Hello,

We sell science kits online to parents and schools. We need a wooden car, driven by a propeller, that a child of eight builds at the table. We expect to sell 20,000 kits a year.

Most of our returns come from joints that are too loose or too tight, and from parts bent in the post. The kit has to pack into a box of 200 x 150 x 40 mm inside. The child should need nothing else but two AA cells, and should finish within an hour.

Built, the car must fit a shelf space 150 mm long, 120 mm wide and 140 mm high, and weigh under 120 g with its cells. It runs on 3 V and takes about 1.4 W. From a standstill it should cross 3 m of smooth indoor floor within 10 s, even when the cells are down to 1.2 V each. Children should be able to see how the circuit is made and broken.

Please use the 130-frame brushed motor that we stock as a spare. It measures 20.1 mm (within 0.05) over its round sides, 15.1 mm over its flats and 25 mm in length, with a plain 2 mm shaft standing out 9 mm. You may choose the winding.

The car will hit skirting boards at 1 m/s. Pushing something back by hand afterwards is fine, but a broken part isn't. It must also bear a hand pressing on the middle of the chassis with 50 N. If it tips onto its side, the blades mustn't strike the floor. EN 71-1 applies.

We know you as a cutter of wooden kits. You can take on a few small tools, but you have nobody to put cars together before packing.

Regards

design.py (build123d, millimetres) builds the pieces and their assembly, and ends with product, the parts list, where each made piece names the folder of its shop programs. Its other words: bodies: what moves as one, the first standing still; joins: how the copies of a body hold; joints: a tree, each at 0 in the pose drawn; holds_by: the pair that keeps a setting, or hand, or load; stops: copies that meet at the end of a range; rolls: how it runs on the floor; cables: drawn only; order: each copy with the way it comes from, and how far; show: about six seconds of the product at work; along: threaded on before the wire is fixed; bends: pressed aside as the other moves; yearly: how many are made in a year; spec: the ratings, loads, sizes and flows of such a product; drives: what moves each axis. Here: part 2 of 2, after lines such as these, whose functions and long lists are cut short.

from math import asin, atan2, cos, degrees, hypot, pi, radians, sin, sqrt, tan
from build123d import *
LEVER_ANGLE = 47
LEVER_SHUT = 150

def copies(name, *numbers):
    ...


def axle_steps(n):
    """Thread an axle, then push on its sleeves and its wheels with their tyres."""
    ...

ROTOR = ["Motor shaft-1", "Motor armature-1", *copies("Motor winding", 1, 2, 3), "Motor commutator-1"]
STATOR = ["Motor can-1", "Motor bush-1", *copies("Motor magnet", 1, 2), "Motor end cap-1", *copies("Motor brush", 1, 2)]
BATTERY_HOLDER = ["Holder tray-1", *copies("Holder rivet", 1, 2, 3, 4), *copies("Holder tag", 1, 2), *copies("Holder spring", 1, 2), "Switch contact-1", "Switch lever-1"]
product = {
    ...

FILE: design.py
    "order": [
        {"put": ["Deck-1"]},
        {"put": ["Guard ring-1"], "from": [0, 0, 1], "travel": 10},
        {"put": copies("Front clip", 1, 2), "from": [0, -1, 0], "travel": 15},
        {"put": ["Ring gusset-1"], "from": [0, 0, 1], "travel": 15},
        {"put": copies("Motor plate", 1, 2), "from": [0, 0, 1], "travel": 15},
        {"put": ["Pylon cap-1"], "from": [0, 0, 1], "travel": 10},
        {"put": ["Pylon tie-1"], "from": [0, 0, -1], "travel": 10},
        {"put": ["Brace-1"], "from": [0, 0, 1], "travel": 15},
        {"put": copies("Axle holder", 1, 3), "from": [-1, 0, 0], "travel": 10},
        {"put": copies("Axle holder", 2, 4), "from": [1, 0, 0], "travel": 10},
        {"put": ["Tape-1"], "from": [0, 0, 1], "travel": 10},
        {"put": BATTERY_HOLDER, "from": [0, 0, 1], "travel": 20},
        {"put": [*STATOR, *ROTOR], "from": [0, 1, 0], "travel": 35},
        {"put": ["Propeller-1"], "from": [0, -1, 0], "travel": 20},  # with the shaft's rear end backed up by the kit's loose plywood strip
        *axle_steps(1),
        *axle_steps(2),
        {"put": ["Cell-1"], "from": [0.3, 0, 1], "travel": 20},
        {"put": ["Cell-2"], "from": [-0.25, 0, 1], "travel": 20},
    ],
    "show": [
        {"move": {"switch": LEVER_SHUT - LEVER_ANGLE}, "seconds": 1},
        {"move": {"propeller": 720}, "seconds": 0.8},
        {"move": {"propeller": 4320, "roll": 170}, "seconds": 3, "steady": True},
        {"move": {"switch": 0, "propeller": 5040, "roll": 210}, "seconds": 1.4},
    ],
    "spec": {"grams": 106, "volts": 3, "watts": 1.4},
}
